Subject: Robot for scouting crop rows

Hello,

We want to offer growers a battery-driven field robot that straddles one crop row, follows it from a field map and photographs the plants. Walking the rows with a camera takes too many people. An attendant must also be able to drive it by hand control. We expect to sell 100 a year.

Rows stand 560 to 620 mm apart, and the wheels run midway between them. An owner should be able to set the spacing with spanners. Plants are up to 250 mm wide and 500 mm tall. The camera should sit at least 1.25 m up and tilt through 30 degrees.

At its narrowest, the robot must pass a 900 mm gate. It travels upright in a van with a 1.75 m door, and two people push it up a ramp, so it must stay under 100 kg. It has to turn round within a 1.6 m circle at the row's end.

It carries up to 250 kg of sampling gear at up to 7 km/h, and works three hours on a charge. Loaded, it must hold on a 12 degree slope. One blow on a stop button must cut the drives without relying on software. People will steady themselves on it, so allow for 100 N in any direction at any height.

It works in rain, dust and mud; electrical housings should meet IP65. Our satellite antenna has a 5/8-11 thread, and the screen housing needs the VESA 75 pattern.

We aim for a works cost of 7,000 dollars, electronics included. The maker builds small farm machinery. It has welding, machining, sheet metal, printing and coating, and buys from foundries, moulders, extruders, electronics assemblers and the usual component trade.

Regards

# The design

**What the field asks**

I size for 300 kg of payload, not 250, to leave something in hand. With a 90 kg robot that is 390 kg, or 956 N on each of four wheels. The hardest cases are a turn on the spot, which scrubs the tyres sideways, and a load in the middle of the frame.

**Design decisions**

1. **Turning inside 1.6 m.** With the inner front wheel steered to 45 degrees, a 600 mm wheelbase and a 560 mm track, the tyres sweep a circle of about 2.7 m. Steering all four wheels would fit, but adds four pivots and four steering drives. I drive the two sides at different speeds instead, with no pivots. With the forks in the rails' outer holes, a 684 mm wheelbase, and on the widest track, 635 mm, the tyres sweep about 1.32 m.

2. **Torque at the wheel.** At a grip of 0.8, the worst setting is the 684 mm wheelbase on the 533 mm track: 956 × 0.8 × 342/434 × 0.203 m = 122 N m. I buy geared hub motors with 130 N m peak, complete with brake, rim and 4.00-8 tractor tyre. One motor a side with chains would save two motors, but the 28 mm beside each tyre would have to hold a chain and its case, in the mud. At 44 V and 3.1 rpm/V the wheels turn at 136 rpm, or 10.4 km/h unloaded.

3. **A frame that goes over the row.** Each wheel stands in a fork. Two aluminium rails on each side join the front and rear forks, and only two cross tubes bridge the row, with their undersides 588 mm up. Packs, motor controllers and switchgear stay at the sides.

4. **Setting the row spacing.** The cross tubes are bought perforated steel, 38.1 mm square with holes every 25.4 mm. Each fork is clamped under the tube by a bent steel saddle that is 0.5 mm short, so its four M8 bolts squeeze the tube. Two M6 bolts through the perforations give a positive stop. Tracks run from 533 to 635 mm. A plain telescoping tube would hold by friction alone. With 1,500 N at the middle of each tube on the widest track, 1,500 × 635/4 = 238 N m, over about 2,400 mm³ at the holes, gives 100 MPa. S235 yields at 235.

5. **Forks from bent sheet.** The legs are tapered channels in 4 mm 5052-H32, bolted to the sides of the rails. The same legs in 4 mm steel would add about 18 kg and take the robot to 108 kg. Flanges carry the sideways scrub up to the rail bolts. Nothing is welded, so the sheet keeps its temper and a bent leg can be replaced. Aluminium sleeves, 15 × 3 mm, stop the M8 bolts from crushing the rails.

6. **Keeping the axle from turning.** The axle's 12 mm flats would crush a 4 mm aluminium slot. Two 8 mm plates of 450 HB steel, one on each leg, take the torque, each to its own bolt 55 mm above the axle. The leg's slot is 13 mm wide, so the flats meet the plates first. The axle sits at the top of an open slot, so weight bears on metal and a wheel drops out downwards.

7. **Three hours without filling the row.** I assume a mean draw of 375 W. Two packs of 44 V and 15 Ah hold 1.32 kWh, or 3.5 h. One pack slung across the middle at the same 150 mm depth would hang to about 438 mm. Two packs sit between the rails, one each side. A selector joins one at a time, so a full pack never feeds an empty one.

8. **Camera and controls within reach.** A mast and a shorter console post are strapped to plates on the rear cross tube; two pins in each plate keep them plumb. The upper mast slides on a solid bar and has two heights, 50 mm apart. With 100 N at 1,560 mm, the mast sees 87 N m at its lowest bracket bolt; over about 3,100 mm³ that is 28 MPa. 100 N on the stop button gives the post 38 N m at its upper pin, or 16 MPa over about 2,400 mm³.

9. **Stopping without software.** One contact of the stop button opens the coils of the contactor and precharge relay; the other opens the controllers' enable line. Either closes the spring brakes. Their hold is 4 × 45/0.203 = 887 N, against 795 N for 390 kg on 12 degrees.

10. **Water.** Made housings have 4 mm foam seals squeezed to 2.75 mm, glands or sealed sockets, and membrane vents. The power box carries all its glands in its walls, so the flat cover comes off with no cable on it.

**How each family is made at 100 a year**

- Forks, cradles, brackets, covers: laser-cut and bent, then powder coated or anodised. Bend radii equal the thickness.
- Saddles, mast plates, straps: steel sheet and plate, powder coated. Torque plates: zinc flake, which adds little to a close slot.
- Rails, masts, post, bar: stock sections, sawn and drilled; the bar is first milled to 31 mm square.
- Computer case: milled from aluminium, with the VESA 75 threads blind so that they do not leak.
- Console, power box, holster, pendant: printed. Moulds would have to be paid off over too few robots.
- Gaskets and window: laser-cut sheet.
- Bought: hub wheels, controllers, packs, cross tubes, camera, antenna, touch panel, switchgear, stop button, fasteners.

**Order of assembly**

1. Plug the rails and insert their sleeves. Stack each tray between its legs and bolt the legs to the rails.
2. Fit cable hangers to the fork tops; add tops, cross tubes and saddles. Check the diagonals and tighten.
3. Bolt on battery cradles, selector and power box, then the controllers.
4. Fit the torque bolts, lift the wheels into their slots, and add torque plates and axle nuts.
5. Clamp mast and post. Add sensor, converter, network switch, upper mast, antenna, camera and computer.
6. Fit console and pendant. Lay the harness, close the power box and the console, and drop in the packs last.
7. Set current limits and ramps; test both stop channels and all brakes.

**Check against the brief**

- Row spacing 560 to 620 mm: met; a setting lies within 13 mm of any spacing. The track cannot go below 533 or above 635 mm, and the harness must be tied anew.
- Following the row by map, and hand control: not shown; both to be tested. Steering must keep within the 152 − 125 = 27 mm beside the plants on the narrowest track, and the receiver be specified for it.
- Plants 250 mm wide: met below the uprights' feet, which start at 401 mm. The nearest parts there, the axle ends, are 152 mm from the row's middle on the narrowest track.
- Plants 500 mm tall: **missed**. The cross tubes clear 588 mm, but the harness hangs to about 490, the post to 447 and the mast to 401. Both uprights must be cut to about 545 mm and the harness tied close under the cross tubes.
- 900 mm gate: met, 800 mm on the narrowest track.
- 1.75 m door: met, 1.51 m, or 1.56 m with the mast raised.
- Camera height and tilt: met, pivot at 1.39 m, 40 degrees. The camera stands 114 mm to one side of the row's middle.
- Mass under 100 kg: met as drawn, 90 kg. Thicker legs and cross tubes, larger packs and any ballast have to share the 10 kg left.
- Pushed up a ramp: **missed**. The brakes close whenever the drives are off, so it has to climb under its own power. The controllers need a push mode that opens the brakes only while the pendant's button is held; the pushing force has to be measured.
- Turning circle: met by geometry. Fully loaded, above a grip of about 0.85, it needs a wider track or an arc.
- 250 kg payload: the cross tubes bear the standing load, at 100 MPa. A loaded turn also bends their ends with up to 956 × 0.8 × 635/874 × 0.607 m = 337 N m; fatigue at the holes has to be worked out, and may call for a thicker wall. Forks to be tested. There is no deck; the gear has to be bolted to the tubes' perforations. I estimate a local peak of 160 to 170 MPa beside the leg washers in a loaded turn, against a yield of about 190. Turns repeat that load, so the legs need thicker sheet, sized for fatigue; each millimetre adds about 2.3 kg.
- 7 km/h: unloaded speed leaves a margin; to be tested under load.
- Three hours: not shown. On soft soil, at a rolling resistance of a tenth, 340 kg at 7 km/h takes 3,335 × 0.1 × 1.94 = 647 W at the wheels alone, or 2 h. The loaded draw must be measured and the packs sized to it. The selector must be turned by hand at about half time, and the computer then restarts.
- 12 degree slope: brake torque suffices; grip to be tested.
- Stop button: both channels to be tested.
- 100 N at any height: mast and post hold by calculation. The antenna support is to be tested, since it reaches about 225 MPa against a yield of 235 before its own weight is counted; so are the camera and screen brackets and the printed console. The antenna's plate must be 5 mm, not 4: 225 × (4/5)² = 144 MPa. A sideways push at 1.56 m tips with 156 N m, against about 236 N m from the empty robot's weight on level ground. On a 12 degree side slope it tips if its centre of gravity is above (236 cos 12° − 156)/(883 sin 12°) = 0.41 m, as is likely. Facing uphill it tips backwards sooner, at 0.33 m: about 13 kg on the uprights, 0.34 m behind the middle, moves the weight 13 × 0.34/90 = 0.05 m to the rear and leaves 883 × 0.25 = 221 N m. The head must come down by the 0.14 m that the camera can spare, on a shorter bar with one height only, and the forks must stand in the rails' outer holes. A tilt test, sideways and backwards, must show whether low ballast is needed too.
- IP65: made housings to be tested, and so are the hub motors, which are specified without a rating and must be ordered to IP65. The pendant misses: its grip is open and drained, though its stick and button are sealed. Its wire joints must be cast in resin.
- Antenna thread and VESA 75: met.
- Works cost: not costed; the parts list must be priced against the 7,000 dollars. Complete hub wheels, bought perforated tube, bent sheet and printed housings without moulds serve it.

**Open points**

The model that follows is still without these changes.

- Release waits for: legs, cross tubes, packs, row following, costing, antenna plate, tipping, uprights with harness, push mode, pendant joints, the hub motors' rating, and a new sum of the mass.

design.py (build123d, millimetres) builds the pieces and their assembly, and ends with product, the parts list, where each made piece names the folder of its shop programs. Its other words: bodies: what moves as one, the first standing still; joins: how the copies of a body hold; joints: a tree, each at 0 in the pose drawn; holds_by: the pair that keeps a setting, or hand, or load; stops: copies that meet at the end of a range; rolls: how it runs on the floor; cables: drawn only; order: each copy with the way it comes from, and how far; show: about six seconds of the product at work; along: threaded on before the wire is fixed; carries: the load of its use; yearly: how many are made in a year; spec: the ratings, loads, sizes and flows of such a product. Part 1 of 3:

FILE: design.py
"""Four-wheel, skid-steered crop scouting robot. It drives toward -y."""
from math import cos, radians, sin

from build123d import *


# Frame
TUBE, WALL, TUBE_R = 38.1, 3, 3  # 1 1/2 inch aluminium tube of rails and masts
SLIM, SPIGOT = 31.75, 31  # 1 1/4 inch tube of the post; bar that slides in the upper mast
PITCH, PERFORATION, PERFORATIONS = 25.4, 11, 31  # standard perforated tube
CROSS_WALL, CROSS_R, CROSS_L = 2.1, 4, PERFORATIONS * PITCH
TRACK = 21 * PITCH
WHEELBASE, WHEELBASE_STEP = 600, 42  # each fork has a second place on the rails, one step further out
DECK = 588  # top of the forks
CROSS_Z = DECK + TUBE / 2
FORK_W = 162  # between a fork's legs
RAIL_X = (FORK_W - TUBE) / 2  # each leg is bolted to the side of a rail, and stands under the fork's top
RAIL_L = 980
SHEET, FORK_T, PLATE = 3, 4, 6  # brackets, forks, flat plates; bends have a radius of one thickness
RAIL_TOP = DECK - FORK_T
RAIL_Z = RAIL_TOP - TUBE / 2
CLEAR = {3: 3.4, 3.5: 4.2, 4: 4.5, 5: 5.5, 6: 6.6, 8: 9}  # ISO 273 clearance holes
PILOT = {2.5: 2, 2.9: 2.3, 3.5: 2.7}  # for thread-forming screws
SADDLE_L, SADDLE_W, SADDLE_BOLT_Y, SADDLE_GAP = 144, 112, 42, 0.5
PLAY = 0.35  # a side, where a bent or printed piece straddles a coated section
TRACK_BOLT_X = 2.5 * PITCH - (PERFORATION - 6) / 2 + 0.4  # each M6 bolt lies at the near side of its perforation
PLUG_HEAD, CAP_GRIP = 5, 0.6
SLEEVE_D, SLEEVE_WALL, SLEEVE_HOLE = 15, 3, 15.5  # keep M8 bolts at 20 N m from crushing the aluminium tubes
WASHER_D, WASHER_T = 24, 2  # ISO 7093 M8
LOCK_WASHER = {4: (4.4, 7.6, 1.8), 6: (6.5, 10.8, 1.8), 8: (8.7, 13.5, 2.5)}  # DIN 25201-4 wedge-locking pairs: bore, outside, height

# Wheel and fork
TYRE_D, TYRE_W, BEAD_D, RIM_W, LUG_H, LUGS = 406, 106, 203, 62, 13, 16  # 4.00-8
AXLE_Z, AXLE_D, AXLE_FLATS, AXLE_END = TYRE_D / 2, 16, 12, 34  # M16 x 1.5 hub motor axle
LEG_HEAD, LEG_FOOT, LEG_DROP = 122, 67, 28  # half lengths of the web, and its end below the axle
OUTER_FLANGE, INNER_FLANGE = 52, 26
TORQUE_ARM, TORQUE_T, TORQUE_HOLE = 55, 8, 8.4  # ISO 273 close hole for M8
DROPOUT_W = AXLE_FLATS + 1  # the flats meet the torque plate well before the leg
LEG_RAIL_Y = 105  # near the flanges, which bring the side load of a skid turn up to these bolts
TOP_L, LIP_W, LIP_H, LIP_SCREW_X, LIP_SCREW_DROP = 248, 76, 51, 30, 15
TRAY_Z, TRAY_H, TRAY_BOLT_Z = 423, 28, 439
TRAY_L, LEG_BOLT_Y = 200, 80
CONTROLLER, CONTROLLER_Z, CONTROLLER_BOLT_Z = (190, 68, 70), 492, 512
GROMMET_D, GROMMET_Z = 20, 478

# Batteries
PACK, PACK_SOCKET_Y, CRADLE_Z, CRADLE_W, CRADLE_BOLT_Y, PACK_KNOB_Z = (76, 230, 150), 85, 437, 72, 140, 490
CRADLE_END = PACK[1] / 2 + 0.5
LATCH_HOLE, LATCH_PIN, LATCH_TRAVEL = 8.5, 6, 8
ISOLATOR_Z, ISOLATOR_SCREW_Y, ISOLATOR_WALL, ISOLATOR_STUDS, BRACKET_BOLT_Y = 421, 18, 19, (-17, 0, 17), 30

# Power box, under the right outer rail
BOX, BOX_Z, BOX_RIM, BOX_WALL, BOX_SEAT = (200, 160, 75), 435, 15, 17, 13
BOX_FEET = [(x * 75, y * 60) for x in (-1, 1) for y in (-1, 1)]
BOX_SCREWS = [(i * x, j * y) for x, y in ((BOX[0] / 2 - 5.5, 50), (45, BOX[1] / 2 - 5.5)) for i in (-1, 1) for j in (-1, 1)]
BOX_GLANDS, BOX_GLAND_OUT, EAR = (-54, -18, 18, 54), 32, 10
BOX_UNITS = {  # middle, size over the ears, and the terminals on top
    "Fuse": ((-22, -52), (66, 24, 24), {"in": (-15, -3), "out": (15, -3), "small": (0, 7)}),
    "Contactor": ((-20, -14), (66, 44, 42), {"in": (13, -12), "out": (13, 12), "coil plus": (-13, -15), "coil minus": (-13, -5), "mirror in": (-13, 5), "mirror out": (-13, 15)}),
    "Precharge resistor": ((42, -52), (48, 16, 15), {"in": (-9, 0), "out": (9, 0)}),
    "Precharge relay": ((42, -16), (48, 28, 28), {"in": (8, -8), "out": (-8, 8), "coil plus": (-8, -8), "coil minus": (8, 8)}),
    "Fuse block": ((0, 38), (104, 48, 26), {"in": (0, -16), "front": (-34, -16), "rear": (34, -16), **{k: (20 * k - 30, 14) for k in range(4)}}),
}

# Uprights
MAST_PLATE, CLAMP_X, CLAMP_Z = (104, 122), 32.5, 41
STRAP_W, STRAP_T = 38, 8
PIN_D, PIN_L, PIN_HOLE = 8, 12, 8.3  # two pins in each plate keep its upright plumb and at its height
UPRIGHT_Y = WHEELBASE / 2 + TUBE / 2 + PLATE  # front faces of lower mast and post
MAST_X, MAST_FOOT, MAST_TOP = 4.5 * PITCH, 401, 1098
POST_X, POST_FOOT, POST_TOP = -5 * PITCH, 447, 990
SPIGOT_FOOT, SPIGOT_TOP, SPLICE_FOOT, SPLICE_TOP = 998, 1275, 1010, 1104
SPLICE_BOLTS = (1035, 1080)
SPIGOT_TAPS, SPIGOT_THREAD = (1150, 1200, 1250), 20  # the upper mast takes two of them
UPPER_FOOT, UPPER_TOP = SPLICE_TOP + WALL, 1400
SPIGOT_Y, UPPER_Y = UPRIGHT_Y - SHEET - SPIGOT / 2, UPRIGHT_Y - TUBE / 2

# Head
PIVOT_OUT, PIVOT_Z, HEAD_W, HEAD_BOLTS = 63, 1392, 98, (1356, 1380)
PIVOT_HOLE, CHEEK_GAP = 6.4, 0.3  # the cheeks spring in as the pivot nuts are snugged; drawn unstrained
TILT, LOCK_R, LOCK_ANGLE = (-5, 35), 30, -20
LOCK = (LOCK_R * cos(radians(LOCK_ANGLE)), LOCK_R * sin(radians(LOCK_ANGLE)))
CAMERA, CAMERA_Y, CAMERA_Z = (107, 45, 30), -4.5, 23  # from the pivot
CAMERA_SCREWS, CAMERA_SOCKET = [(0, -12), (0, 8)], (-24, -8)
DISC_D, DISC_T, DISC_Z, DISC_OUT, TAIL_W, ANTENNA_LEAD = 142, 4, 1485, 75, 40, (-26, 33)
CLINCH_HOLE = 6.4  # M5 clinch nut
ANTENNA_THREAD = 15.875  # 5/8-11 survey mount

# Computer
CASE, CASE_R, CASE_CHAMFER = (276, 146, 36), 14, 2
CASE_WALL, CASE_FLOOR, CASE_THREAD, VESA_THREAD = 12, 12, 12, 8.5
CASE_Z, CASE_OUT, CASE_TILT, VESA = 1069, 41, 15, 75  # VESA 75
CASE_SCREWS = [(x, y * (CASE[1] / 2 - 4.5)) for x in (-115, 0, 115) for y in (-1, 1)]
CASE_PLUGS, ANTENNA_SOCKET, SERVICE_SOCKET, VENT = [(100, -50), (-100, -50)], (100, 30), (-100, 14), (-100, 50)
CASE_BLANKS = [(100, 53), (-106, -24)]
SOCKET_THREAD, SOCKET_PITCH, SOCKET_FLANGE = 16, 1.5, 4  # IEC 61076-2 M12 panel sockets mount in M16 x 1.5; their plugs are M12 x 1
AERIAL_Y, AERIAL_Z = 44, 18
PANEL = (150, 100)  # the computer behind the glass
SEAL_T, SEAL_DEPTH = 4, 2.75  # closed-cell EPDM foam, drawn free and squeezed by 31%

# Gear at the mast's foot
GEAR_Z = 798
GEAR_BOLTS = (GEAR_Z - 108, GEAR_Z + 85)
SENSOR, SENSOR_Z, SENSOR_SCREW_X = (95, 80, 32), 34, 27
CONVERTER, CONVERTER_Z, CONVERTER_SCREW_X = (78, 70, 55), -43, 34
WING_X, SWITCH, SWITCH_OUT, SWITCH_Z, SWITCH_SCREW_Z = 68, (90, 162, 59), 52, -14, 60
SWITCH_PORTS = [(10, 23), (-20, -46)]
SWITCH_INLET, SWITCH_SPARES = (0, 57), [(-20, 2), (10, -22)]

# Console and pendant
CONSOLE_Z, CONSOLE_W, HOOD_H, PROW, CONSOLE_T, FACE_H, FACE_TILT = 966, 166, 32, 36, 55, 100, 55
KNEE, STOP_Y, CONSOLE_BOLT_Z, RIM = 23, 43, -70, 12
HOLSTER_X, HOLSTER_SCREWS = 72, (-33, -15, 3, 21)  # a row at each side of the back, for a holster on either hand
STOP_WALL = 5  # the hood is thicker where a hand strikes
FACE_SCREWS = [(x * (CONSOLE_W / 2 - 4.5), y * 30) for x in (-1, 1) for y in (-1, 1)] + [(0, y * (FACE_H / 2 - 4.5)) for y in (-1, 1)]
LCD_X, LCD_HOLES, LCD_Z, KEYPAD_X, WINDOW_T = 18, (88, 65), -11.7, -50, 2  # 128 x 64 module
BOARD, BOARD_HOLES, BOARD_AT = (76, 60, 1.6), (68, 52), (LCD_X, -3, -43)
BOARD_SOCKETS = [(-19, -24), (-21, 24), (20, -24), (1, 24), (1, -24), (22, 24)]  # supply, stop, pendant, display, keypad, link
CONSOLE_GLANDS, CONSOLE_VENT, CONSOLE_GLAND_Z, LINK_DEPTH = (30, -10), -55, -28, 22
PENDANT_AT, PENDANT_FOOT, PENDANT_TOP, PENDANT_H, CAP_H, CAP_SCREW_X = (-116, 89, -85), (28, 26), (40, 38), 80, 14, 15
STICK_Z, STICK_D = 52, 20
DRAIN_D, DRAIN_AT = 4, (7, -6.5)  # rain that passes the pendant's cap runs out over the holster's slot
BEAD_Z, BEAD_R, BEAD_IN, FINGER_W, FINGER_L = 35, 2, 1, 14, 25  # the holster's catch

UP = (Align.CENTER, Align.CENTER, Align.MIN)
DOWN = (Align.CENTER, Align.CENTER, Align.MAX)
X, Y, Z = Vector(1, 0, 0), Vector(0, 1, 0), Vector(0, 0, 1)
SIDES = (-1, 1)
FACE_NORMAL = Vector(0, sin(radians(FACE_TILT)), cos(radians(FACE_TILT)))
FACE_DOWN = Vector(0, FACE_NORMAL.Z, -FACE_NORMAL.Y)
FACE = Plane(Y * KNEE + FACE_DOWN * FACE_H / 2 + FACE_NORMAL * CONSOLE_T, -X, FACE_NORMAL)
CASE_BACK = Plane(Y * CASE_OUT, -X, (0, cos(radians(CASE_TILT)), sin(radians(CASE_TILT))))
PROW_EDGE = (Vector(24, -PROW), Vector(CONSOLE_W / 2, -8))
LINK_SEAT = Plane(PROW_EDGE[0] * 0.7 + PROW_EDGE[1] * 0.3 + Z * 18, Z, (PROW_EDGE[1] - PROW_EDGE[0]).cross(Z))


def outline(*corners):
    """A polygon; a third number rounds that corner."""
    with BuildSketch() as shape:
        Polygon(*[c[:2] for c in corners], align=None)
        for x, y, radius in (c for c in corners if len(c) == 3):
            fillet(shape.vertices().sort_by_distance((x, y, 0))[0], radius)
    face = shape.face()
    return face if face.normal_at().Z > 0 else -face


def flange(middle, out, up, length, t, height=0, r=0, leaf=None):
    """A square bend that starts at middle on a sheet's outer face, leaves toward out and turns toward up, with its leaf."""
    a, tip = length / 2, (height, r) if r else (height,)
    with BuildPart() as bend:
        with BuildSketch(Plane.YZ):
            with Locations((0, 2 * t)):
                Circle(2 * t)
                Circle(t, mode=Mode.SUBTRACT)
            Rectangle(2 * t, 2 * t, align=(Align.MAX, Align.MIN), mode=Mode.INTERSECT)
        extrude(amount=a, both=True)
        with BuildSketch(Plane.XZ.offset(t)):
            add(outline((-a, 2 * t), (a, 2 * t), *(leaf or [(a, *tip), (-a, *tip)])))
        extrude(amount=t)
    return Plane(middle, up.cross(out), up) * bend.part


def on(point, normal):
    """A seat whose z points away from the work."""
    return Plane(point, X if abs(normal.X) < 0.5 else Y, normal).location


def behind(seats, grip):
    return [seat * Location((0, 0, -grip), (180, 0, 0)) for seat in seats]


def square_tube(size, foot, top, bolts=(), side_bolts=(), pins=()):
    """Upright tube that starts at z = 0. The sleeve of each M8 bolt enters by the +y wall, of a side bolt by the +x wall; pins enter the -y wall."""
    with BuildPart() as tube:
        with BuildSketch():
            RectangleRounded(size, size, TUBE_R)
            Rectangle(size - 2 * WALL, size - 2 * WALL, mode=Mode.SUBTRACT)
        extrude(amount=top - foot)
        for z, way in [(z, Y) for z in bolts] + [(z, X) for z in side_bolts]:
            with Locations(on(way * size / 2 + Z * (z - foot), way)):
                CounterBoreHole(CLEAR[8] / 2, SLEEVE_HOLE / 2, WALL)
        for z in pins:
            with Locations(on((0, -size / 2, z - foot), -Y)):
                Hole(PIN_HOLE / 2, WALL)
    return tube.part


# Frame
def fork_holes(spread):
    return [WHEELBASE / 2 + s * spread + step for s in SIDES for step in (0, WHEELBASE_STEP)]


RAIL_HOLES = [s * y for s in SIDES for y in (BRACKET_BOLT_Y, CRADLE_BOLT_Y, *fork_holes(SADDLE_BOLT_Y))]
RAIL_SIDE_HOLES = [s * y for s in SIDES for y in fork_holes(LEG_RAIL_Y)]


def make_rail():
    return square_tube(TUBE, -RAIL_L / 2, RAIL_L / 2, RAIL_HOLES, RAIL_SIDE_HOLES)


def make_crush_sleeve():
    with BuildPart() as part:
        Cylinder(SLEEVE_D / 2, TUBE - WALL, align=DOWN)
        Hole(SLEEVE_D / 2 - SLEEVE_WALL)
    return part.part


def make_saddle():  # the bolts pull its feet down onto the fork, so that it squeezes the cross tube; drawn unstrained
    inside, rise = TUBE / 2 + PLAY, TUBE - SADDLE_GAP - 2 * SHEET
    with BuildPart() as saddle:
        Box(SADDLE_L, 2 * (inside - SHEET), SHEET, align=UP)
        add(flange((0, inside - SHEET, SHEET), Y, -Z, SADDLE_L, SHEET, rise + SHEET))
        add(flange((0, inside, -rise), -Z, Y, SADDLE_L, SHEET, SADDLE_W / 2 - inside, 5))
        mirror(about=Plane.XZ)
        with GridLocations(2 * RAIL_X, 2 * SADDLE_BOLT_Y, 2, 2):
            Hole(CLEAR[8] / 2)
        with Locations(on((0, 0, -TUBE / 2), Y)), GridLocations(2 * TRACK_BOLT_X, 0, 2, 1):
            Hole(CLEAR[6] / 2)
    return saddle.part


# Fork
def leg(flange_w, holes):
    """A tapered channel; the origin is the axle on its inner face."""
    foot, head = Vector(LEG_FOOT, -LEG_DROP), Vector(LEG_HEAD, RAIL_TOP - AXLE_Z)
    a, clip = (head - foot).length / 2, min(22, flange_w - 2 * FORK_T - 3)
    leaf = [(a, flange_w - clip, 3), (a - 28, flange_w, 12), (0.7 * clip - a, flange_w, 8), (-a, flange_w - 0.6 * clip, 8)]
    with BuildPart() as part:
        with BuildSketch():
            Polygon((0, foot.Y), foot, head, (0, head.Y), align=None)
        extrude(amount=FORK_T)
        add(flange((foot + head) / 2, (head - foot).cross(Z).normalized(), Z, 2 * a, FORK_T, leaf=leaf))
        mirror(about=Plane.YZ)
        with BuildSketch():  # open slot for the axle's flats, with a flared mouth
            Circle(AXLE_D / 2 + 0.1)
            Rectangle(AXLE_D + 2, LEG_DROP, align=(Align.CENTER, Align.MAX))
            Rectangle(DROPOUT_W, 2 * LEG_DROP, mode=Mode.INTERSECT)
            with Locations(Y * -LEG_DROP):
                Trapezoid(DROPOUT_W + 8, 10, 60, align=(Align.CENTER, Align.MIN))
        extrude(amount=FORK_T, mode=Mode.SUBTRACT)
        pairs = [(s * x, z, d) for x, z, d in ((LEG_BOLT_Y, TRAY_BOLT_Z, CLEAR[6]), (LEG_RAIL_Y, RAIL_Z, CLEAR[8])) for s in SIDES]
        for x, z, d in [(0, AXLE_Z + TORQUE_ARM, TORQUE_HOLE), *pairs, *holes]:
            with Locations((x, z - AXLE_Z)):
                Hole(d / 2, FORK_T)
    return part.part


def make_outer_leg():
    return leg(OUTER_FLANGE, [(0, GROMMET_Z, GROMMET_D)])


def make_inner_leg():
    return leg(INNER_FLANGE, [(s * LEG_BOLT_Y, CONTROLLER_BOLT_Z, CLEAR[6]) for s in SIDES])


def make_fork_top():
    with BuildPart() as top:
        Box(FORK_W + 2 * FORK_T, TOP_L, FORK_T, align=DOWN)
        for s in SIDES:
            add(flange(Y * s * TOP_L / 2, Y * s, -Z, LIP_W, FORK_T, LIP_H, 6))
        with GridLocations(2 * RAIL_X, 2 * SADDLE_BOLT_Y, 2, 2):
            Hole(CLEAR[8] / 2)
        with Locations(on(Z * -LIP_SCREW_DROP, Y)), GridLocations(2 * LIP_SCREW_X, 0, 2, 1):
            Hole(CLEAR[5] / 2)
    return top.part


def make_tray():
    floor = FORK_W / 2 - 2 * FORK_T
    with BuildPart() as tray:
        Box(2 * floor, TRAY_L, FORK_T, align=UP)
        for s in SIDES:
            add(flange(X * s * floor, X * s, Z, TRAY_L, FORK_T, TRAY_H, 3))
        with Locations(on(Z * (TRAY_BOLT_Z - TRAY_Z), X)), GridLocations(2 * LEG_BOLT_Y, 0, 2, 1):
            Hole(CLEAR[6] / 2)
    return tray.part


def make_hanger():
    """A fin behind the fork's lip, with an eye for a cable tie."""
    a, root = LIP_W / 2, -1.5 * SHEET
    with BuildPart() as hanger:
        with BuildSketch(Plane.XZ):
            add(outline((-a, 7, 3), (a, 7, 3), (a, -8, 3), (root, -8), (root, -33), (-a, -33, 6)))
            with GridLocations(2 * LIP_SCREW_X, 0, 2, 1):
                Circle(CLEAR[5] / 2, mode=Mode.SUBTRACT)
        extrude(amount=-SHEET)
        add(flange((root, 0, -23.5), X, Y, 19, SHEET, leaf=[(39, 2 * SHEET, 5), (39, 45, 10), (-9.5, 45, 10)]))
        with Locations(on((0, 30, -48), X)):
            Hole(5)
    return hanger.part


def make_torque_plate():
    with BuildPart() as plate:
        with BuildSketch():
            add(outline((-26, -22, 14), (26, -22, 14), (13, TORQUE_ARM + 14, 10), (-13, TORQUE_ARM + 14, 10)))
            with Locations((0, TORQUE_ARM)):
                Circle(TORQUE_HOLE / 2, mode=Mode.SUBTRACT)
        extrude(amount=TORQUE_T)
        with BuildSketch():  # takes the axle's flats
            Circle(AXLE_D / 2 + 0.2)
            Rectangle(AXLE_FLATS + 0.2, 2 * AXLE_D, mode=Mode.INTERSECT)
        extrude(amount=TORQUE_T, mode=Mode.SUBTRACT)
    return plate.part


# Batteries
def make_battery_cradle():
    """Hangs between a pair of rails by two cross flanges."""
    rise, wing = RAIL_TOP - CRADLE_Z - SHEET, RAIL_X + 14
    half = [(CRADLE_W / 2, 4 * SHEET, 5), (wing, 4 * SHEET, 4), (wing, 42, 4)]
    leaf = half + [(-x, y, r) for x, y, r in half[::-1]]
    with BuildPart() as cradle:
        Box(CRADLE_W, 2 * (CRADLE_END - SHEET), SHEET, align=UP)
        for s in SIDES:
            add(flange(Y * s * (CRADLE_END - SHEET), Y * s, Z, CRADLE_W, SHEET, rise))
            add(flange((0, s * CRADLE_END, rise), Z, Y * s, CRADLE_W, SHEET, leaf=leaf))
            add(flange(X * s * CRADLE_W / 2, X * s, Z, PACK[1] - 30, SHEET, 22, 5))
        with GridLocations(2 * RAIL_X, 2 * CRADLE_BOLT_Y, 2, 2):
            Hole(CLEAR[8] / 2)
        with Locations(on((0, -CRADLE_END, PACK_KNOB_Z - CRADLE_Z), Y)):
            Hole(LATCH_HOLE / 2, SHEET)
    return cradle.part


def rail_bracket(wall, width, z, below, holes, d):
    """Hangs under a rail. Its leg's outer face is wall from the rail's middle, and has holes round the height z."""
    root, drop, a = wall - 2 * SHEET, RAIL_TOP - TUBE - z, width / 2
    with BuildPart() as bracket:
        with BuildSketch():
            add(outline((-16, -a, 4), (root, -a), (root, a), (-16, a, 4)))
            with GridLocations(0, 2 * BRACKET_BOLT_Y, 1, 2):
                Circle(CLEAR[8] / 2, mode=Mode.SUBTRACT)
        extrude(amount=-SHEET)
        add(flange(X * root, X, -Z, width, SHEET, drop + below, 10))
        with Locations(on(Z * -drop, X)), Locations(*holes):
            Hole(d / 2)
    return bracket.part


ISOLATOR_TAPS = [(s * ISOLATOR_SCREW_Y, 0) for s in SIDES]


def make_isolator_bracket():
    return rail_bracket(ISOLATOR_WALL, 90, ISOLATOR_Z, 28, ISOLATOR_TAPS, CLEAR[4])


# Power box
def make_power_bracket():
    return rail_bracket(BOX_WALL, 170, BOX_Z, 70, BOX_FEET, CLEAR[3.5])


BOX_REBATE = (BOX[0] - 2 * BOX_RIM + 8, BOX[1] - 2 * BOX_RIM + 8, 6)
BOX_GLAND_SEATS = [on((s * BOX[0] / 2, y, BOX_GLAND_OUT), X * s) for s in SIDES for y in BOX_GLANDS]
BOX_VENT_SEAT = on((0, -BOX[1] / 2, BOX_GLAND_OUT), -Y)
BOX_EARS = [(x + s * (w - EAR) / 2, y, h) for (x, y), (w, h, _), _ in BOX_UNITS.values() for s in SIDES]

def make_power_box():
    """Carries the switchgear and every gland, so that it is wired while open. No screw goes through its floor."""
    w, h, deep = BOX
    with BuildPart() as box:
        Box(*BOX, align=UP)
        fillet(box.edges().filter_by(Axis.Z), 8)
        for z, wall, r in ((WALL, WALL, 5), (deep - 8 - BOX_RIM + WALL, WALL, 5), (deep - 8, BOX_RIM, 2), (deep, BOX_RIM, 2)):
            with BuildSketch(Plane.XY.offset(z)):
                RectangleRounded(w - 2 * wall, h - 2 * wall, r)
        loft(ruled=True, mode=Mode.SUBTRACT)
        with BuildSketch(Plane.XY.offset(deep)):
            RectangleRounded(*BOX_REBATE)
        extrude(amount=-SEAL_DEPTH, mode=Mode.SUBTRACT)
        with Locations(Z * deep), Locations(*BOX_SCREWS):
            Hole(5 / 2, 9)  # M4 inserts
        for x, y, length in BOX_EARS:
            with Locations((x, y, BOX_SEAT)):
                Box(EAR, length, BOX_SEAT, align=DOWN)
                Hole(PILOT[3.5] / 2, 10.5)
        with Locations(*BOX_FEET):
            Cylinder(5, BOX_SEAT, align=UP)
            Hole(PILOT[3.5] / 2, 10.5)
        with Locations(*BOX_GLAND_SEATS):
            Hole(16.4 / 2, WALL)  # M16 glands
        with Locations(BOX_VENT_SEAT):
            Hole(12.4 / 2, WALL)  # M12 vent
    return box.part


def make_power_cover():
    with BuildPart() as cover:
        with BuildSketch():
            RectangleRounded(*BOX[:2], 8)
            with Locations(*BOX_SCREWS):
                Circle(CLEAR[4] / 2, mode=Mode.SUBTRACT)
        extrude(amount=SHEET)
    return cover.part


def make_cover_gasket():
    return gasket(*BOX_REBATE, 4)


# Uprights
def make_mast_plate():
    with BuildPart() as plate:
        with BuildSketch():
            RectangleRounded(*MAST_PLATE, 14)
            with GridLocations(2 * CLAMP_X, 2 * CLAMP_Z, 2, 2):
                Circle(CLEAR[8] / 2, mode=Mode.SUBTRACT)
            with GridLocations(2.5 * PITCH, 0, 2, 1):  # for holes two or three pitches apart
                SlotCenterToCenter(PITCH / 2, CLEAR[8], mode=Mode.SUBTRACT)
            with GridLocations(0, 2 * CLAMP_Z, 1, 2):
                Circle(PIN_D / 2, mode=Mode.SUBTRACT)
        extrude(amount=PLATE)
    return plate.part


def make_strap():
    """Two squeeze each upright, with their bolts at 6 N m; a third bridges the cross tube under the plate's nuts."""
    with BuildPart() as strap:
        with BuildSketch():
            RectangleRounded(MAST_PLATE[0], STRAP_W, 10)
            with GridLocations(2.5 * PITCH, 0, 2, 1):
                SlotCenterToCenter(PITCH / 2, CLEAR[8], mode=Mode.SUBTRACT)
        extrude(amount=STRAP_T)
    return strap.part


UPRIGHT_PINS = [CROSS_Z + s * CLAMP_Z for s in SIDES]


def make_lower_mast():
    return square_tube(TUBE, MAST_FOOT, MAST_TOP, GEAR_BOLTS + SPLICE_BOLTS, pins=UPRIGHT_PINS)


def make_upper_mast():
    with BuildPart() as mast:
        add(square_tube(TUBE, UPPER_FOOT, UPPER_TOP, HEAD_BOLTS))
        with Locations(*[on((0, TUBE / 2, z - UPPER_FOOT), Y) for z in SPIGOT_TAPS[:2]]):
            Hole(CLEAR[8] / 2, WALL)
    return mast.part


def make_post():
    with BuildPart() as post:
        add(square_tube(SLIM, POST_FOOT, POST_TOP, pins=UPRIGHT_PINS))
        with Locations(on(Z * (CONSOLE_Z + CONSOLE_BOLT_Z - POST_FOOT), X)):
            Hole(CLEAR[6] / 2)
    return post.part


def make_spigot():
    with BuildPart() as spigot:
        with BuildSketch():
            RectangleRounded(SPIGOT, SPIGOT, TUBE_R)
        extrude(amount=SPIGOT_TOP - SPIGOT_FOOT)
        with Locations(*[on((0, SPIGOT / 2, z - SPIGOT_FOOT), Y) for z in SPLICE_BOLTS + SPIGOT_TAPS]):
            Hole(8 / 2, SPIGOT_THREAD)  # M8
            Hole(6.8 / 2, SPIGOT_THREAD + 4)
    return spigot.part


def make_splice():
    """Keeps the spigot square to the lower mast and one wall clear of it."""
    web, length = SPIGOT / 2 + PLAY - SHEET, SPLICE_TOP - SPLICE_FOOT
    with BuildPart() as splice:
        Box(2 * web, SHEET, length, align=(Align.CENTER, Align.MAX, Align.MIN))
        for s in SIDES:
            add(flange((s * web, 0, length / 2), X * s, -Y, length, SHEET, 32, 3))
        with Locations(*[on(Z * (z - SPLICE_FOOT), Y) for z in SPLICE_BOLTS]):
            Hole(CLEAR[8] / 2)
    return splice.part


def make_collar():
    """Covers the upper mast's lower edge."""
    with BuildPart() as collar:
        Box(TUBE + 2 * WALL, TUBE + 2 * WALL, 11, align=UP)
        fillet(collar.edges().filter_by(Axis.Z), TUBE_R + WALL)
        with BuildSketch(Plane.XY.offset(WALL)):
            RectangleRounded(TUBE + 2 * PLAY, TUBE + 2 * PLAY, TUBE_R)
        extrude(amount=11, mode=Mode.SUBTRACT)
        with BuildSketch():
            RectangleRounded(SPIGOT + 1.8, SPIGOT + 1.8, TUBE_R)
        extrude(amount=WALL, mode=Mode.SUBTRACT)
    return collar.part


# Head
def make_head_bracket():
    web, middle, a, nose = HEAD_W / 2 - 2 * SHEET, -20.5, 36.5, PIVOT_OUT + SHEET + 16
    swing = Edge.make_circle(LOCK_R, start_angle=LOCK_ANGLE + TILT[0], end_angle=LOCK_ANGLE + TILT[1])
    with BuildPart() as bracket:
        with Locations((0, 0, middle)):
            Box(web, SHEET, 2 * a, align=(Align.MIN, Align.MIN, Align.CENTER))
        add(flange((web, SHEET, middle), X, -Y, 2 * a, SHEET, leaf=[(a, nose, 15), (6, nose, 15), (-a, 28, 10)]))
        with BuildSketch(Plane.YZ.shift_origin(Y * -PIVOT_OUT)):
            Circle(PIVOT_HOLE / 2)
            SlotArc(swing, CLEAR[5])
        extrude(amount=HEAD_W, both=True, mode=Mode.SUBTRACT)
        with Locations(on((31, 0, -26), Y)):
            Hole(6)  # cable hole
        mirror(about=Plane.YZ)
        with Locations(*[on(Z * (z - PIVOT_Z), Y) for z in HEAD_BOLTS]):
            Hole(CLEAR[8] / 2)
    return bracket.part


def make_camera_cradle():
    web, a = HEAD_W / 2 - 3 * SHEET - CHEEK_GAP, 20
    ear = [(a, 22, 6), (12, 36, 8), (-8, 43, 8), (-40, 43, 8), (-40, 26, 6), (-a, 10)]
    with BuildPart() as cradle:
        with Locations((0, -2, CAMERA_Z - SHEET)):
            Box(web, 2 * a, SHEET, align=(Align.MIN, Align.CENTER, Align.MIN))
        add(flange((web, -2, CAMERA_Z), X, -Z, 2 * a, SHEET, leaf=ear))
        mirror(about=Plane.YZ)
        with Locations(Plane.YZ):
            Hole(PIVOT_HOLE / 2)
        with Locations(on((-web, *LOCK), X)):
            Hole(CLINCH_HOLE / 2, 2 * SHEET)
        with Locations(*CAMERA_SCREWS):
            Hole(CLEAR[4] / 2)
        with Locations(CAMERA_SOCKET):
            Hole(9)
    return cradle.part


def make_ground_plane():
    root = DISC_OUT + SHEET - DISC_T
    with BuildPart() as disc:
        with BuildSketch():
            Circle(DISC_D / 2)
            Rectangle(TAIL_W, root, align=(Align.CENTER, Align.MIN))
            Circle(16.5 / 2, mode=Mode.SUBTRACT)
            with Locations(ANTENNA_LEAD):
                Circle(7, mode=Mode.SUBTRACT)
        extrude(amount=DISC_T)
        add(flange((0, root, DISC_T), Y, -Z, TAIL_W, DISC_T, DISC_Z + DISC_T - HEAD_BOLTS[0] + 12, 6))
        with Locations(*[on(Z * (z - DISC_Z), Y) for z in HEAD_BOLTS]):
            Hole(CLEAR[8] / 2)
    return disc.part


# Computer
def make_case_bracket():
    """A hat section whose slanted feet lean the screen toward the user."""
    web, a, b = 22, 46, 47.5
    middle = CASE_BACK.from_local_coords((-web - SHEET, 0, -2 * SHEET))
    top, bottom = middle + CASE_BACK.y_dir * b, middle - CASE_BACK.y_dir * b
    with BuildPart() as bracket:
        Box(web, SHEET, 2 * a, align=(Align.MIN, Align.MIN, Align.CENTER))
        add(flange(X * web, X, Y, 2 * a, SHEET, leaf=[(-bottom.Z, bottom.Y), (-top.Z, top.Y)]))
        add(flange(middle, CASE_BACK.z_dir, X, 2 * b, SHEET, 24, 5))
        mirror(about=Plane.YZ)
        with Locations(CASE_BACK), GridLocations(VESA, VESA, 2, 2):
            Hole(CLEAR[4] / 2, SHEET)
        with Locations(*[on(Z * (z - CASE_Z), Y) for z in SPLICE_BOLTS]):
            Hole(CLEAR[8] / 2)
    return bracket.part


CASE_POCKET = (CASE[0] - 2 * CASE_WALL, CASE[1] - 2 * CASE_WALL, 7)
CASE_REBATE = (CASE_POCKET[0] + 6, CASE_POCKET[1] + 6, CASE_POCKET[2] + 3)
CASE_PORTS = [ANTENNA_SOCKET, SERVICE_SOCKET, VENT, *CASE_BLANKS]


def make_computer_case():
    with BuildPart() as case:
        with BuildSketch():
            RectangleRounded(*CASE[:2], CASE_R)
        extrude(amount=CASE[2])
        chamfer(case.edges().group_by(Axis.Z)[0], CASE_CHAMFER)
        with BuildSketch(Plane.XY.offset(CASE_FLOOR)):
            RectangleRounded(*CASE_POCKET)
        with BuildSketch(Plane.XY.offset(CASE[2] - SEAL_DEPTH)):
            RectangleRounded(*CASE_REBATE)
        extrude(amount=CASE[2], mode=Mode.SUBTRACT)
        with Locations(on((0, 0, 0), -Z)), GridLocations(VESA, VESA, 2, 2):
            Hole(4 / 2, VESA_THREAD)  # M4, blind
            Hole(3.3 / 2, VESA_THREAD + 1.2)
        with Locations(*CASE_PORTS):
            Hole(12 / 2)  # M12 x 1.5
        with Locations(*CASE_PLUGS):
            Hole(SOCKET_THREAD / 2)
        with Locations(*[(x, y, CASE[2]) for x, y in CASE_SCREWS]):
            Hole(4 / 2, CASE_THREAD)  # M4
            Hole(3.3 / 2, CASE_THREAD + 3)
        with Locations(on((0, AERIAL_Y, AERIAL_Z), X)):
            Hole(6 / 2)  # M6 for the aerials
    return case.part


def make_bezel():
    """Holds the touch panel in its case, and carries the handle."""
    a, b = CASE[0] / 2, CASE[1] / 2
    with BuildPart() as bezel:
        with BuildSketch():
            add(outline((a, b + 28, CASE_R), (-a, b + 28, CASE_R), (-a, -b, CASE_R), (-48, -b, 5), (-38, -b - 12, 5), (38, -b - 12, 5), (48, -b, 5), (a, -b, CASE_R)))
            RectangleRounded(CASE_POCKET[0] - 24, CASE_POCKET[1] - 16, 4, mode=Mode.SUBTRACT)
            with Locations((0, b + 10)):
                RectangleRounded(2 * a - 36, 16, 7, mode=Mode.SUBTRACT)
            with Locations(*CASE_SCREWS):
                Circle(CLEAR[4] / 2, mode=Mode.SUBTRACT)
        extrude(amount=PLATE)
    return bezel.part


def gasket(w, h, r, band):
    with BuildPart() as ring:
        with BuildSketch():
            RectangleRounded(w - 0.6, h - 0.6, r)
            RectangleRounded(w - 2 * band, h - 2 * band, max(r - band, 2), mode=Mode.SUBTRACT)
        extrude(amount=SEAL_T)
    return ring.part


def make_case_gasket():
    return gasket(*CASE_REBATE, 10)


# Gear at the mast's foot
def make_gear_bracket():
    root = WING_X - 2 * SHEET
    with BuildPart() as bracket:
        with BuildSketch(Plane.XZ):
            add(outline((-14, 98, 8), (14, 98, 8), (14, 76, 4), (root, 76, 4), (root, -100, 4), (20, -100, 4), (20, -124, 8), (-20, -124, 8),
                        (-20, -80, 4), (-42, -80, 6), (-42, 76, 6), (-14, 76, 4)))
            with Locations(*[(0, z - GEAR_Z) for z in GEAR_BOLTS]):
                Circle(CLEAR[8] / 2, mode=Mode.SUBTRACT)
            with Locations(*[(s * x, z) for x, z in ((SENSOR_SCREW_X, SENSOR_Z), (CONVERTER_SCREW_X, CONVERTER_Z)) for s in SIDES]):
                Circle(CLEAR[4] / 2, mode=Mode.SUBTRACT)
        extrude(amount=SHEET)
        add(flange((root, 0, SWITCH_Z), X, -Y, SWITCH[1], SHEET, SWITCH_OUT + SWITCH[0] / 2, 6))
        with Locations(*[on((WING_X, -SWITCH_OUT, SWITCH_Z + s * SWITCH_SCREW_Z), X) for s in SIDES]):
            Hole(CLEAR[4] / 2, SHEET)
    return bracket.part


# Console
def console_body(inset):
    """Hood and slanted box, set in by inset; the origin is the post's axis under the hood."""
    knee, w = Y * KNEE, CONSOLE_W / 2
    heel = knee + FACE_DOWN * FACE_H
    chin = heel + FACE_NORMAL * CONSOLE_T
    brow = chin + FACE_DOWN * (HOOD_H - chin.Z) / FACE_DOWN.Z
    side = [(p.Y, p.Z) for p in (Y * -PROW, knee, heel, chin, brow, Y * -PROW + Z * HOOD_H)]
    plan = [(-w, 150), *[(-p.X, p.Y) for p in PROW_EDGE[::-1]], *[(p.X, p.Y) for p in PROW_EDGE], (w, 150)]
    with BuildPart() as body:
        for plane, corners, mode in ((Plane.YZ, side, Mode.ADD), (Plane.XY, plan, Mode.INTERSECT)):
            with BuildSketch(plane):
                add(outline(*corners))
                offset(amount=-inset, kind=Kind.INTERSECTION)
            extrude(amount=150, both=True, mode=mode)
        with BuildSketch(Plane.XZ):
            with Locations((0, HOOD_H - 100)):
                RectangleRounded(2 * (w - inset), 200 - 2 * inset, 10 - inset)
        extrude(amount=150, both=True, mode=Mode.INTERSECT)
    return body.part


FACE_REBATE = (CONSOLE_W - 2 * RIM + 8, FACE_H - 2 * RIM + 8, 6)
CONSOLE_GLAND_SEATS = [FACE.location * on((x, -FACE_H / 2, CONSOLE_GLAND_Z), -Y) for x in CONSOLE_GLANDS]
CONSOLE_VENT_SEAT = FACE.location * on((CONSOLE_VENT, -FACE_H / 2, CONSOLE_GLAND_Z), -Y)
BACK_SEATS = [FACE.location * on((s * HOLSTER_X, y, -CONSOLE_T), -Z) for s in SIDES for y in HOLSTER_SCREWS]
RIB_IN, RIB_T = SLIM / 2 + PLAY, 5


def make_console_shell():
    """The hood is solid ahead of the knee, so that all of the hollow is reached from the face."""
    floor, link_end = WALL - CONSOLE_T, LINK_SEAT.offset(-LINK_DEPTH).origin
    with BuildPart() as shell:
        add(console_body(0))
        for x in (RIB_IN, -RIB_IN - RIB_T):  # ribs that straddle the post
            with BuildSketch(Plane.YZ.offset(x)):
                add(outline((16, 2), (-11, CONSOLE_BOLT_Z + 12, 10), (-11, CONSOLE_BOLT_Z - 11, 10), (78, -78), (60, -20), (KNEE + WALL, 2)))
            extrude(amount=RIB_T)
        add(console_body(WALL).split(FACE.offset(-RIM - 1), Keep.BOTTOM).split(Plane.ZX.offset(KNEE + WALL)), mode=Mode.SUBTRACT)
        with BuildSketch(FACE):
            RectangleRounded(CONSOLE_W - 2 * RIM, FACE_H - 2 * RIM, 2)
        extrude(amount=-RIM - 1, mode=Mode.SUBTRACT)
        with BuildSketch(FACE):
            RectangleRounded(*FACE_REBATE)
        extrude(amount=-SEAL_DEPTH, mode=Mode.SUBTRACT)
        Box(2 * RIB_IN, 2 * RIB_IN, POST_TOP - CONSOLE_Z, align=UP, mode=Mode.SUBTRACT)  # socket for the post
        for (x, y, z), holes, screw in (((LCD_X, 0, LCD_Z), LCD_HOLES, 2.5), (BOARD_AT, BOARD_HOLES, 2.9)):
            with Locations(FACE), Locations((x, y, z)), GridLocations(*holes, 2, 2):
                Cylinder(3.5, z - floor, align=DOWN)
                Hole(PILOT[screw] / 2, 9)
        with Locations(FACE), Locations((0, sum(HOLSTER_SCREWS) / 4, floor)), GridLocations(2 * HOLSTER_X + 4, 0, 2, 1):
            Box(13, 64, 13, align=UP)
        with Locations(*BACK_SEATS):
            Hole(PILOT[3.5] / 2, 13.5)
        with Locations(FACE), Locations(*FACE_SCREWS):
            Hole(PILOT[3.5] / 2, 11)
        with Locations(*CONSOLE_GLAND_SEATS):
            Hole(16.4 / 2, WALL)  # M16 glands
        with Locations(CONSOLE_VENT_SEAT):
            Hole(12.4 / 2, WALL)  # M12 vent
        with Locations(LINK_SEAT):
            Hole((SOCKET_THREAD - SOCKET_PITCH) / 2, LINK_DEPTH)  # printed at the core size, then tapped
        with BuildSketch(Plane(link_end - Y * 4, X + Z, Y)):  # duct for the socket's wires; on edge, it needs no support
            Rectangle(9, 9)
        extrude(amount=KNEE + WALL - link_end.Y + 5, mode=Mode.SUBTRACT)
        with Locations((0, STOP_Y, HOOD_H)):
            with Locations(Y * -5):
                Box(2 * RIB_IN, 42, STOP_WALL, align=DOWN)
            Hole(16.3 / 2, STOP_WALL)  # 16 mm stop button
        with Locations(on(Z * CONSOLE_BOLT_Z, X)):
            Hole(CLEAR[6] / 2, RIB_IN + RIB_T)
    return shell.part


def make_console_face():
    with BuildPart() as face:
        with BuildSketch():
            RectangleRounded(CONSOLE_W, FACE_H, 10)
            with Locations((LCD_X, 0)):
                RectangleRounded(72, 40, 2, mode=Mode.SUBTRACT)
            with Locations((KEYPAD_X, -26)):  # for the keypad's tail
                SlotOverall(16, 4, mode=Mode.SUBTRACT)
            with Locations(*FACE_SCREWS):
                Circle(CLEAR[3.5] / 2, mode=Mode.SUBTRACT)
        extrude(amount=SHEET)
    return face.part


def make_window():
    with BuildPart() as window:
        with BuildSketch():
            RectangleRounded(82, 52, 3)
        extrude(amount=WINDOW_T)
    return window.part


def make_console_gasket():
    return gasket(*FACE_REBATE, 4)


def make_console_board():
    with BuildPart() as board:
        Box(*BOARD, align=UP)
        with GridLocations(*BOARD_HOLES, 2, 2):
            Hole(3.2 / 2)
    return board.part


def pendant_body(inset):
    with BuildPart() as body:
        for z, (w, d) in ((0, PENDANT_FOOT), (PENDANT_H, PENDANT_TOP)):
            with BuildSketch(Plane.XY.offset(z + (max(inset, 0) if z == 0 else 0))):
                RectangleRounded(w - 2 * inset, d - 2 * inset, 6 - inset)
        loft()
    return body.part


STICK_SEAT = on((0, PENDANT_TOP[1] / 2, STICK_Z + 6), Y)
BEAD = on((0, (PENDANT_FOOT[1] + (PENDANT_TOP[1] - PENDANT_FOOT[1]) * BEAD_Z / PENDANT_H) / 2 + BEAD_R - BEAD_IN, BEAD_Z), X)


def make_holster():
    """A cup for the pendant, screwed to the console's back. The bead on its spring finger clicks into the pendant's groove."""
    foot, top, side = Vector(PENDANT_AT), PENDANT_H / 2, CONSOLE_W / 2 + PLAY
    with BuildPart() as holster:
        with BuildSketch(Plane(foot - Z * WALL)):
            RectangleRounded(PENDANT_FOOT[0] + 7, PENDANT_FOOT[1] + 7, 8)
        with BuildSketch(Plane(foot + Z * top)):
            RectangleRounded(PENDANT_TOP[0] + 1, PENDANT_TOP[1] + 1, 8)
        loft()
        with BuildSketch(FACE.offset(-CONSOLE_T)):  # tab
            add(outline((HOLSTER_X - 7, 28, 4), (HOLSTER_X - 7, -44, 4), (side + 4, -44), (side + 4, -20), (side - 2, 28, 4)))
            with Locations(*[(HOLSTER_X, y) for y in HOLSTER_SCREWS]):
                Circle(CLEAR[3.5] / 2, mode=Mode.SUBTRACT)
        extrude(amount=-WALL)
        with Locations(FACE), Locations((side, -44, -CONSOLE_T - WALL)):  # arm
            Box(19, 24, 24, align=Align.MIN)
        with Locations(foot):
            add(pendant_body(-0.3), mode=Mode.SUBTRACT)
            with Locations(Y * -6):  # open for the lead
                Box(18, 30, PENDANT_H + 2, mode=Mode.SUBTRACT)
            with Locations((0, PENDANT_TOP[1] / 2, top)), GridLocations(FINGER_W + 1.5, 0, 2, 1):
                Box(1.5, 12, 2 * FINGER_L, mode=Mode.SUBTRACT)
            with Locations(BEAD):
                Cylinder(BEAD_R, FINGER_W - 2)
    return holster.part


def make_pendant():
    with BuildPart() as pendant:
        add(pendant_body(0))
        with Locations(STICK_SEAT):
            Cylinder(STICK_D / 2 + 2.5, 5, align=DOWN)
        add(pendant_body(WALL), mode=Mode.SUBTRACT)
        with Locations(STICK_SEAT):
            Hole(STICK_D / 2 + 0.15, 8)
        with Locations(BEAD):
            Cylinder(BEAD_R + 0.1, FINGER_W, mode=Mode.SUBTRACT)
        with Locations(Z * PENDANT_H), GridLocations(2 * CAP_SCREW_X, 0, 2, 1):
            Cylinder(3.8, 13, align=DOWN)
            Hole(PILOT[2.9] / 2, 11)
        Hole(10 / 2, WALL)  # strain relief
        with Locations(DRAIN_AT):
            Hole(DRAIN_D / 2, WALL)
    return pendant.part


def make_pendant_cap():
    with BuildPart() as cap:
        with BuildSketch():
            RectangleRounded(*PENDANT_TOP, 6)
        extrude(amount=CAP_H)
        fillet(cap.edges().group_by(Axis.Z)[-1], 2)
        with Locations(on((0, 0, 0), -Z)):  # for the 12 mm enable button and a socket on its nut
            CounterBoreHole(12.3 / 2, 20 / 2, CAP_H - WALL)
        with Locations(Z * CAP_H), GridLocations(2 * CAP_SCREW_X, 0, 2, 1):
            CounterBoreHole(CLEAR[3] / 2, 6.6 / 2, CAP_H - WALL)
    return cap.part

# Bought units
def turned(*steps, bore=0):
    """A round part from steps of (diameter, z0, z1)."""
    with BuildPart() as part:
        for d, z0, z1 in steps:
            with Locations(Z * z0):
                Cylinder(d / 2, z1 - z0, align=UP)
        if bore:
            Hole(bore / 2)
    return part.part


def make_cross_tube():
    with BuildPart() as tube:
        with BuildSketch(Plane.YZ):
            RectangleRounded(TUBE, TUBE, CROSS_R)
            RectangleRounded(TUBE - 2 * CROSS_WALL, TUBE - 2 * CROSS_WALL, CROSS_R - CROSS_WALL, mode=Mode.SUBTRACT)
        extrude(amount=CROSS_L / 2, both=True)
        with Locations(Plane.XY, Plane.XZ), GridLocations(PITCH, 0, PERFORATIONS, 1):
            Hole(PERFORATION / 2, TUBE)
    return tube.part


def make_axle():
    end = FORK_W / 2 + AXLE_END
    with BuildPart() as axle:
        Cylinder(AXLE_D / 2, 2 * end)
        Box(AXLE_FLATS, AXLE_D, 2 * end, mode=Mode.INTERSECT)
        Cylinder(12, FORK_W)
        with Locations(Z * end):
            Hole(4, 45)  # the lead leaves here
    return axle.part


def make_hub():  # rim, side covers and shell are drawn as one
    r, w = BEAD_D / 2, RIM_W / 2
    with BuildPart() as hub:
        with BuildSketch(Plane.XZ):
            add(outline((12.05, 0), (r, 0), (r, w), (r + 11, w), (r + 11, w + 4), (84, w + 4), (84, 50, 6), (30, 56, 6), (28, 74, 3), (12.05, 74)))
            mirror(about=Plane.YZ.rotated((0, 0, 90)))
        revolve(axis=Axis.Z)
        with Locations(Z * 52, Z * -52), PolarLocations(70, 6):  # cover screws
            Cylinder(4, 5)
    return hub.part


def make_tyre():
    """Tractor tread: two staggered rows of slanted lugs."""
    r, w, seat, rim = TYRE_D / 2, TYRE_W / 2, BEAD_D / 2, RIM_W / 2
    half = [(seat, rim), (seat + 12, rim), (seat + 30, w - 3), (r - LUG_H, w - 3, 24)]
    with BuildPart() as lug:
        with BuildSketch(Plane((0, 0, w / 2 - 3), X, Y - Z)):
            add(outline((r - 46, -40), (r - 2.5, -40), (r + 0.5, 0, 150), (r - 5, 35, 14), (r - 24, 50), (r - 46, 50)))
        extrude(amount=6.5, both=True)
        Box(TYRE_D, TYRE_D, TYRE_W, mode=Mode.INTERSECT)
    with BuildPart() as tyre:
        with BuildSketch(Plane.XZ):
            add(outline(*half, *[(c[0], -c[1], *c[2:]) for c in half[::-1]]))
        revolve(axis=Axis.Z)
        rows = (lug.part, lug.part.mirror(Plane.XY))
        add([rows[k % 2].rotate(Axis.Z, k * 180 / LUGS) for k in range(2 * LUGS)])
    return tyre.part


def finned_box(size, fins, taps=(), d=4, r=3):
    """A sealed case on z = 0 with grooves in its top and tapped holes in its base."""
    with BuildPart() as box:
        Box(*size, align=UP)
        fillet(box.edges().filter_by(Axis.Z), r)
        if fins:
            with Locations(Z * size[2]), GridLocations(0, size[1] / (fins + 1), 1, fins):
                Box(size[0], 4, 5, align=DOWN, mode=Mode.SUBTRACT)
        for x, y in taps:
            with Locations((x, y)):
                Hole(d / 2, 2 * d + 2)
    return box.part


CONTROLLER_TAPS = [(s * LEG_BOLT_Y, CONTROLLER_BOLT_Z - CONTROLLER_Z) for s in SIDES]
SENSOR_TAPS = [(s * SENSOR_SCREW_X, 0) for s in SIDES]
SWITCH_TAPS = [(0, s * SWITCH_SCREW_Z) for s in SIDES]
CAMERA_TAPS = [(x, y - CAMERA_Y) for x, y in CAMERA_SCREWS]
CAMERA_PORT = (CAMERA_SOCKET[0], CAMERA_SOCKET[1] - CAMERA_Y)


def make_pack():
    """Its ramp pushes the latch back as it drops in; the wrong way round, it stays on top of the pin."""
    end, catch = -PACK[1] / 2, PACK_KNOB_Z - CRADLE_Z - SHEET
    with BuildPart() as pack:
        Box(*PACK, align=UP)
        fillet(pack.edges(), 5)
        with BuildSketch(Plane.YZ):  # handle
            with Locations((-20, PACK[2])):
                RectangleRounded(120, 56, 12)
                RectangleRounded(100, 40, 6, mode=Mode.SUBTRACT)
        extrude(amount=10, both=True)
        with Locations((0, PACK_SOCKET_Y, PACK[2])):  # power socket
            Cylinder(14, 14, align=UP)
        with BuildSketch(Plane.YZ):
            add(outline((end, 0), (end + LATCH_TRAVEL + 1, 0), (end, catch - 12)))
        extrude(amount=LATCH_PIN / 2 + 2, both=True, mode=Mode.SUBTRACT)
        with Locations(on((0, end, catch), -Y)):
            Hole(LATCH_PIN / 2 + 0.4, LATCH_TRAVEL + 1)
    return pack.part


def make_pack_knob():
    with BuildPart() as knob:
        add(turned((LATCH_PIN, -SHEET - LATCH_TRAVEL, 14), (16, 14, 22)))
        fillet(knob.edges().group_by(Axis.Z)[0], 2)
    return knob.part


def make_box_unit(name):
    """A block with two ears, and its terminals on top."""
    _, (w, h, deep), terminals = BOX_UNITS[name]
    with BuildPart() as part:
        Box(w, h, SHEET, align=UP)
        Box(w - 2 * EAR, h, deep, align=UP)
        with GridLocations(w - EAR, 0, 2, 1):
            Hole(CLEAR[3.5] / 2)
        with Locations(Z * deep), Locations(*terminals.values()):
            Cylinder(2.5, 7, align=UP)
    return part.part


def make_isolator():
    with BuildPart() as isolator:
        add(finned_box((50, 50, 20), 0, ISOLATOR_TAPS, r=6))
        with Locations(*[(x, 25, 10) for x in ISOLATOR_STUDS]):  # left pack, common, right pack
            Cylinder(5, 20, rotation=(90, 0, 0))
        with Locations(Z * 20):
            Hole(5, 12)
        add(turned((14, 8, 11)), mode=Mode.SUBTRACT)
    return isolator.part


def make_isolator_knob():
    with BuildPart() as knob:
        add(turned((13.9, 8, 10.9), (9.9, 8, 20), (34, 20, 30)))
        with Locations(Z * 30):
            Box(32, 12, 11, align=UP)
        fillet(knob.edges().group_by(Axis.Z)[-1], 3)
    return knob.part


def make_converter():
    w, h, deep = CONVERTER
    with BuildPart() as converter:
        add(finned_box(CONVERTER, 6))
        with Locations(Z * SHEET), GridLocations(2 * CONVERTER_SCREW_X + 4, 0, 2, 1):
            Box(16, 16, deep, align=UP, mode=Mode.SUBTRACT)
        with GridLocations(2 * CONVERTER_SCREW_X, 0, 2, 1):
            Hole(CLEAR[4] / 2)
    return converter.part


def make_switch():
    with BuildPart() as switch:
        add(finned_box(SWITCH, 0, SWITCH_TAPS))
        with BuildSketch():  # seam between the case's halves
            Rectangle(SWITCH[0], 2.5)
            Rectangle(SWITCH[0] - 3, 2.5, mode=Mode.SUBTRACT)
        extrude(amount=SWITCH[2], mode=Mode.SUBTRACT)
        with Locations((-SWITCH[0] / 2, 0, SWITCH[2] / 2)), Locations(*[Z * 8 * k for k in range(-3, 4)]):  # ribbed front
            Box(1.6, SWITCH[1] - 12, 2, mode=Mode.SUBTRACT)
        with Locations(Z * SWITCH[2]):
            with Locations(*SWITCH_PORTS, SWITCH_INLET):
                Hole(12 / 2, 11)
            with Locations(*SWITCH_SPARES):  # spare ports with their caps
                Cylinder(7.5, 12, align=UP)
    return switch.part


def make_camera():
    with BuildPart() as camera:
        add(finned_box(CAMERA, 0, CAMERA_TAPS))
        with Locations(CAMERA_PORT):
            Hole(12 / 2, 11)
        with Locations((0, -CAMERA[1] / 2, CAMERA[2] / 2 + 1)):
            Box(CAMERA[0] - 13, 4, CAMERA[2] - 6, mode=Mode.SUBTRACT)
        with Locations((0, 5, CAMERA[2])), GridLocations(9, 0, 10, 1):  # cooling grooves
            Box(4, 30, 4, mode=Mode.SUBTRACT)
    return camera.part


def make_camera_glass():
    with BuildPart() as glass:
        Box(CAMERA[0] - 13, CAMERA[2] - 6, 2, align=UP)
        with Locations(Z * 2), GridLocations(37.5, 0, 3, 1):  # two stereo lenses and a colour lens
            Hole(6, 0.8)
    return glass.part


def make_antenna():
    with BuildPart() as antenna:
        with BuildSketch(Plane.XZ):
            Ellipse(48, 21)
            Rectangle(48, 21, align=(Align.MIN, Align.MIN), mode=Mode.INTERSECT)
        revolve(axis=Axis.Z)
        Hole(ANTENNA_THREAD / 2, 18)
        with Locations(ANTENNA_LEAD):
            Cylinder(5, 20, align=DOWN)
    return antenna.part


def make_touch_panel():
    deep = CASE[2] - CASE_FLOOR - SEAL_DEPTH
    with BuildPart() as panel:
        Box(*PANEL, deep - 6, align=UP)
        with BuildSketch(Plane.XY.offset(deep - 6)):
            RectangleRounded(CASE_POCKET[0] - 0.6, CASE_POCKET[1] - 0.6, CASE_POCKET[2])
        extrude(amount=6)
    return panel.part


def make_aerial():
    with BuildPart() as aerial:
        add(turned((6, -10, 0), (9, 0, 19)))
        with Locations(on(Z * 15, X)):
            Cylinder(4, 76, align=UP)
        fillet(aerial.faces().sort_by(Axis.X)[-1].edges(), 3)
    return aerial.part


def make_lcd():
    with BuildPart() as lcd:
        Box(93, 70, 1.6, align=UP)
        Box(83, 50, 9.2, align=UP)
        with GridLocations(*LCD_HOLES, 2, 2):
            Hole(3 / 2)
    return lcd.part


def make_keypad():
    with BuildPart() as keypad:
        with BuildSketch():
            RectangleRounded(34, 70, 3)
        extrude(amount=0.8)
        with GridLocations(0, 20, 1, 3):
            Cylinder(7, 1.4, align=UP)
    return keypad.part


def make_stop_body():
    with BuildPart() as body:
        add(turned((20, 0, 5), (16, -28, 0)))
        with Locations(Z * 5):
            Hole(6.7, 10)
        with Locations(Z * -28), GridLocations(7, 7, 2, 2):  # solder tabs
            Box(2.8, 0.5, 6, align=DOWN)
    return body.part


def make_stop_head():
    with BuildPart() as head:
        add(turned((13.1, -1, 13), (30, 13, 27)))
        fillet(head.edges().group_by(Axis.Z)[-1], 3)
    return head.part


def make_stick_base():
    with BuildPart() as base:
        add(turned((STICK_D, -16, 0), (STICK_D + 4, 0, 3)))
        with Locations(Z * -4.9):  # barbs that snap behind the wall
            Cone(STICK_D / 2, STICK_D / 2 + 0.6, 4, align=DOWN)
        with Locations(Z * -4.9), GridLocations(0, STICK_D + 4, 1, 2):
            Box(STICK_D + 2, STICK_D, 4, align=DOWN, mode=Mode.SUBTRACT)
        add(turned((STICK_D, -16, 0)))
        Sphere(7.1, mode=Mode.SUBTRACT)
    return base.part


def make_stick():
    with BuildPart() as stick:
        Sphere(7)
        add(turned((5, 0, 15), (15, 15, 20)))
    return stick.part
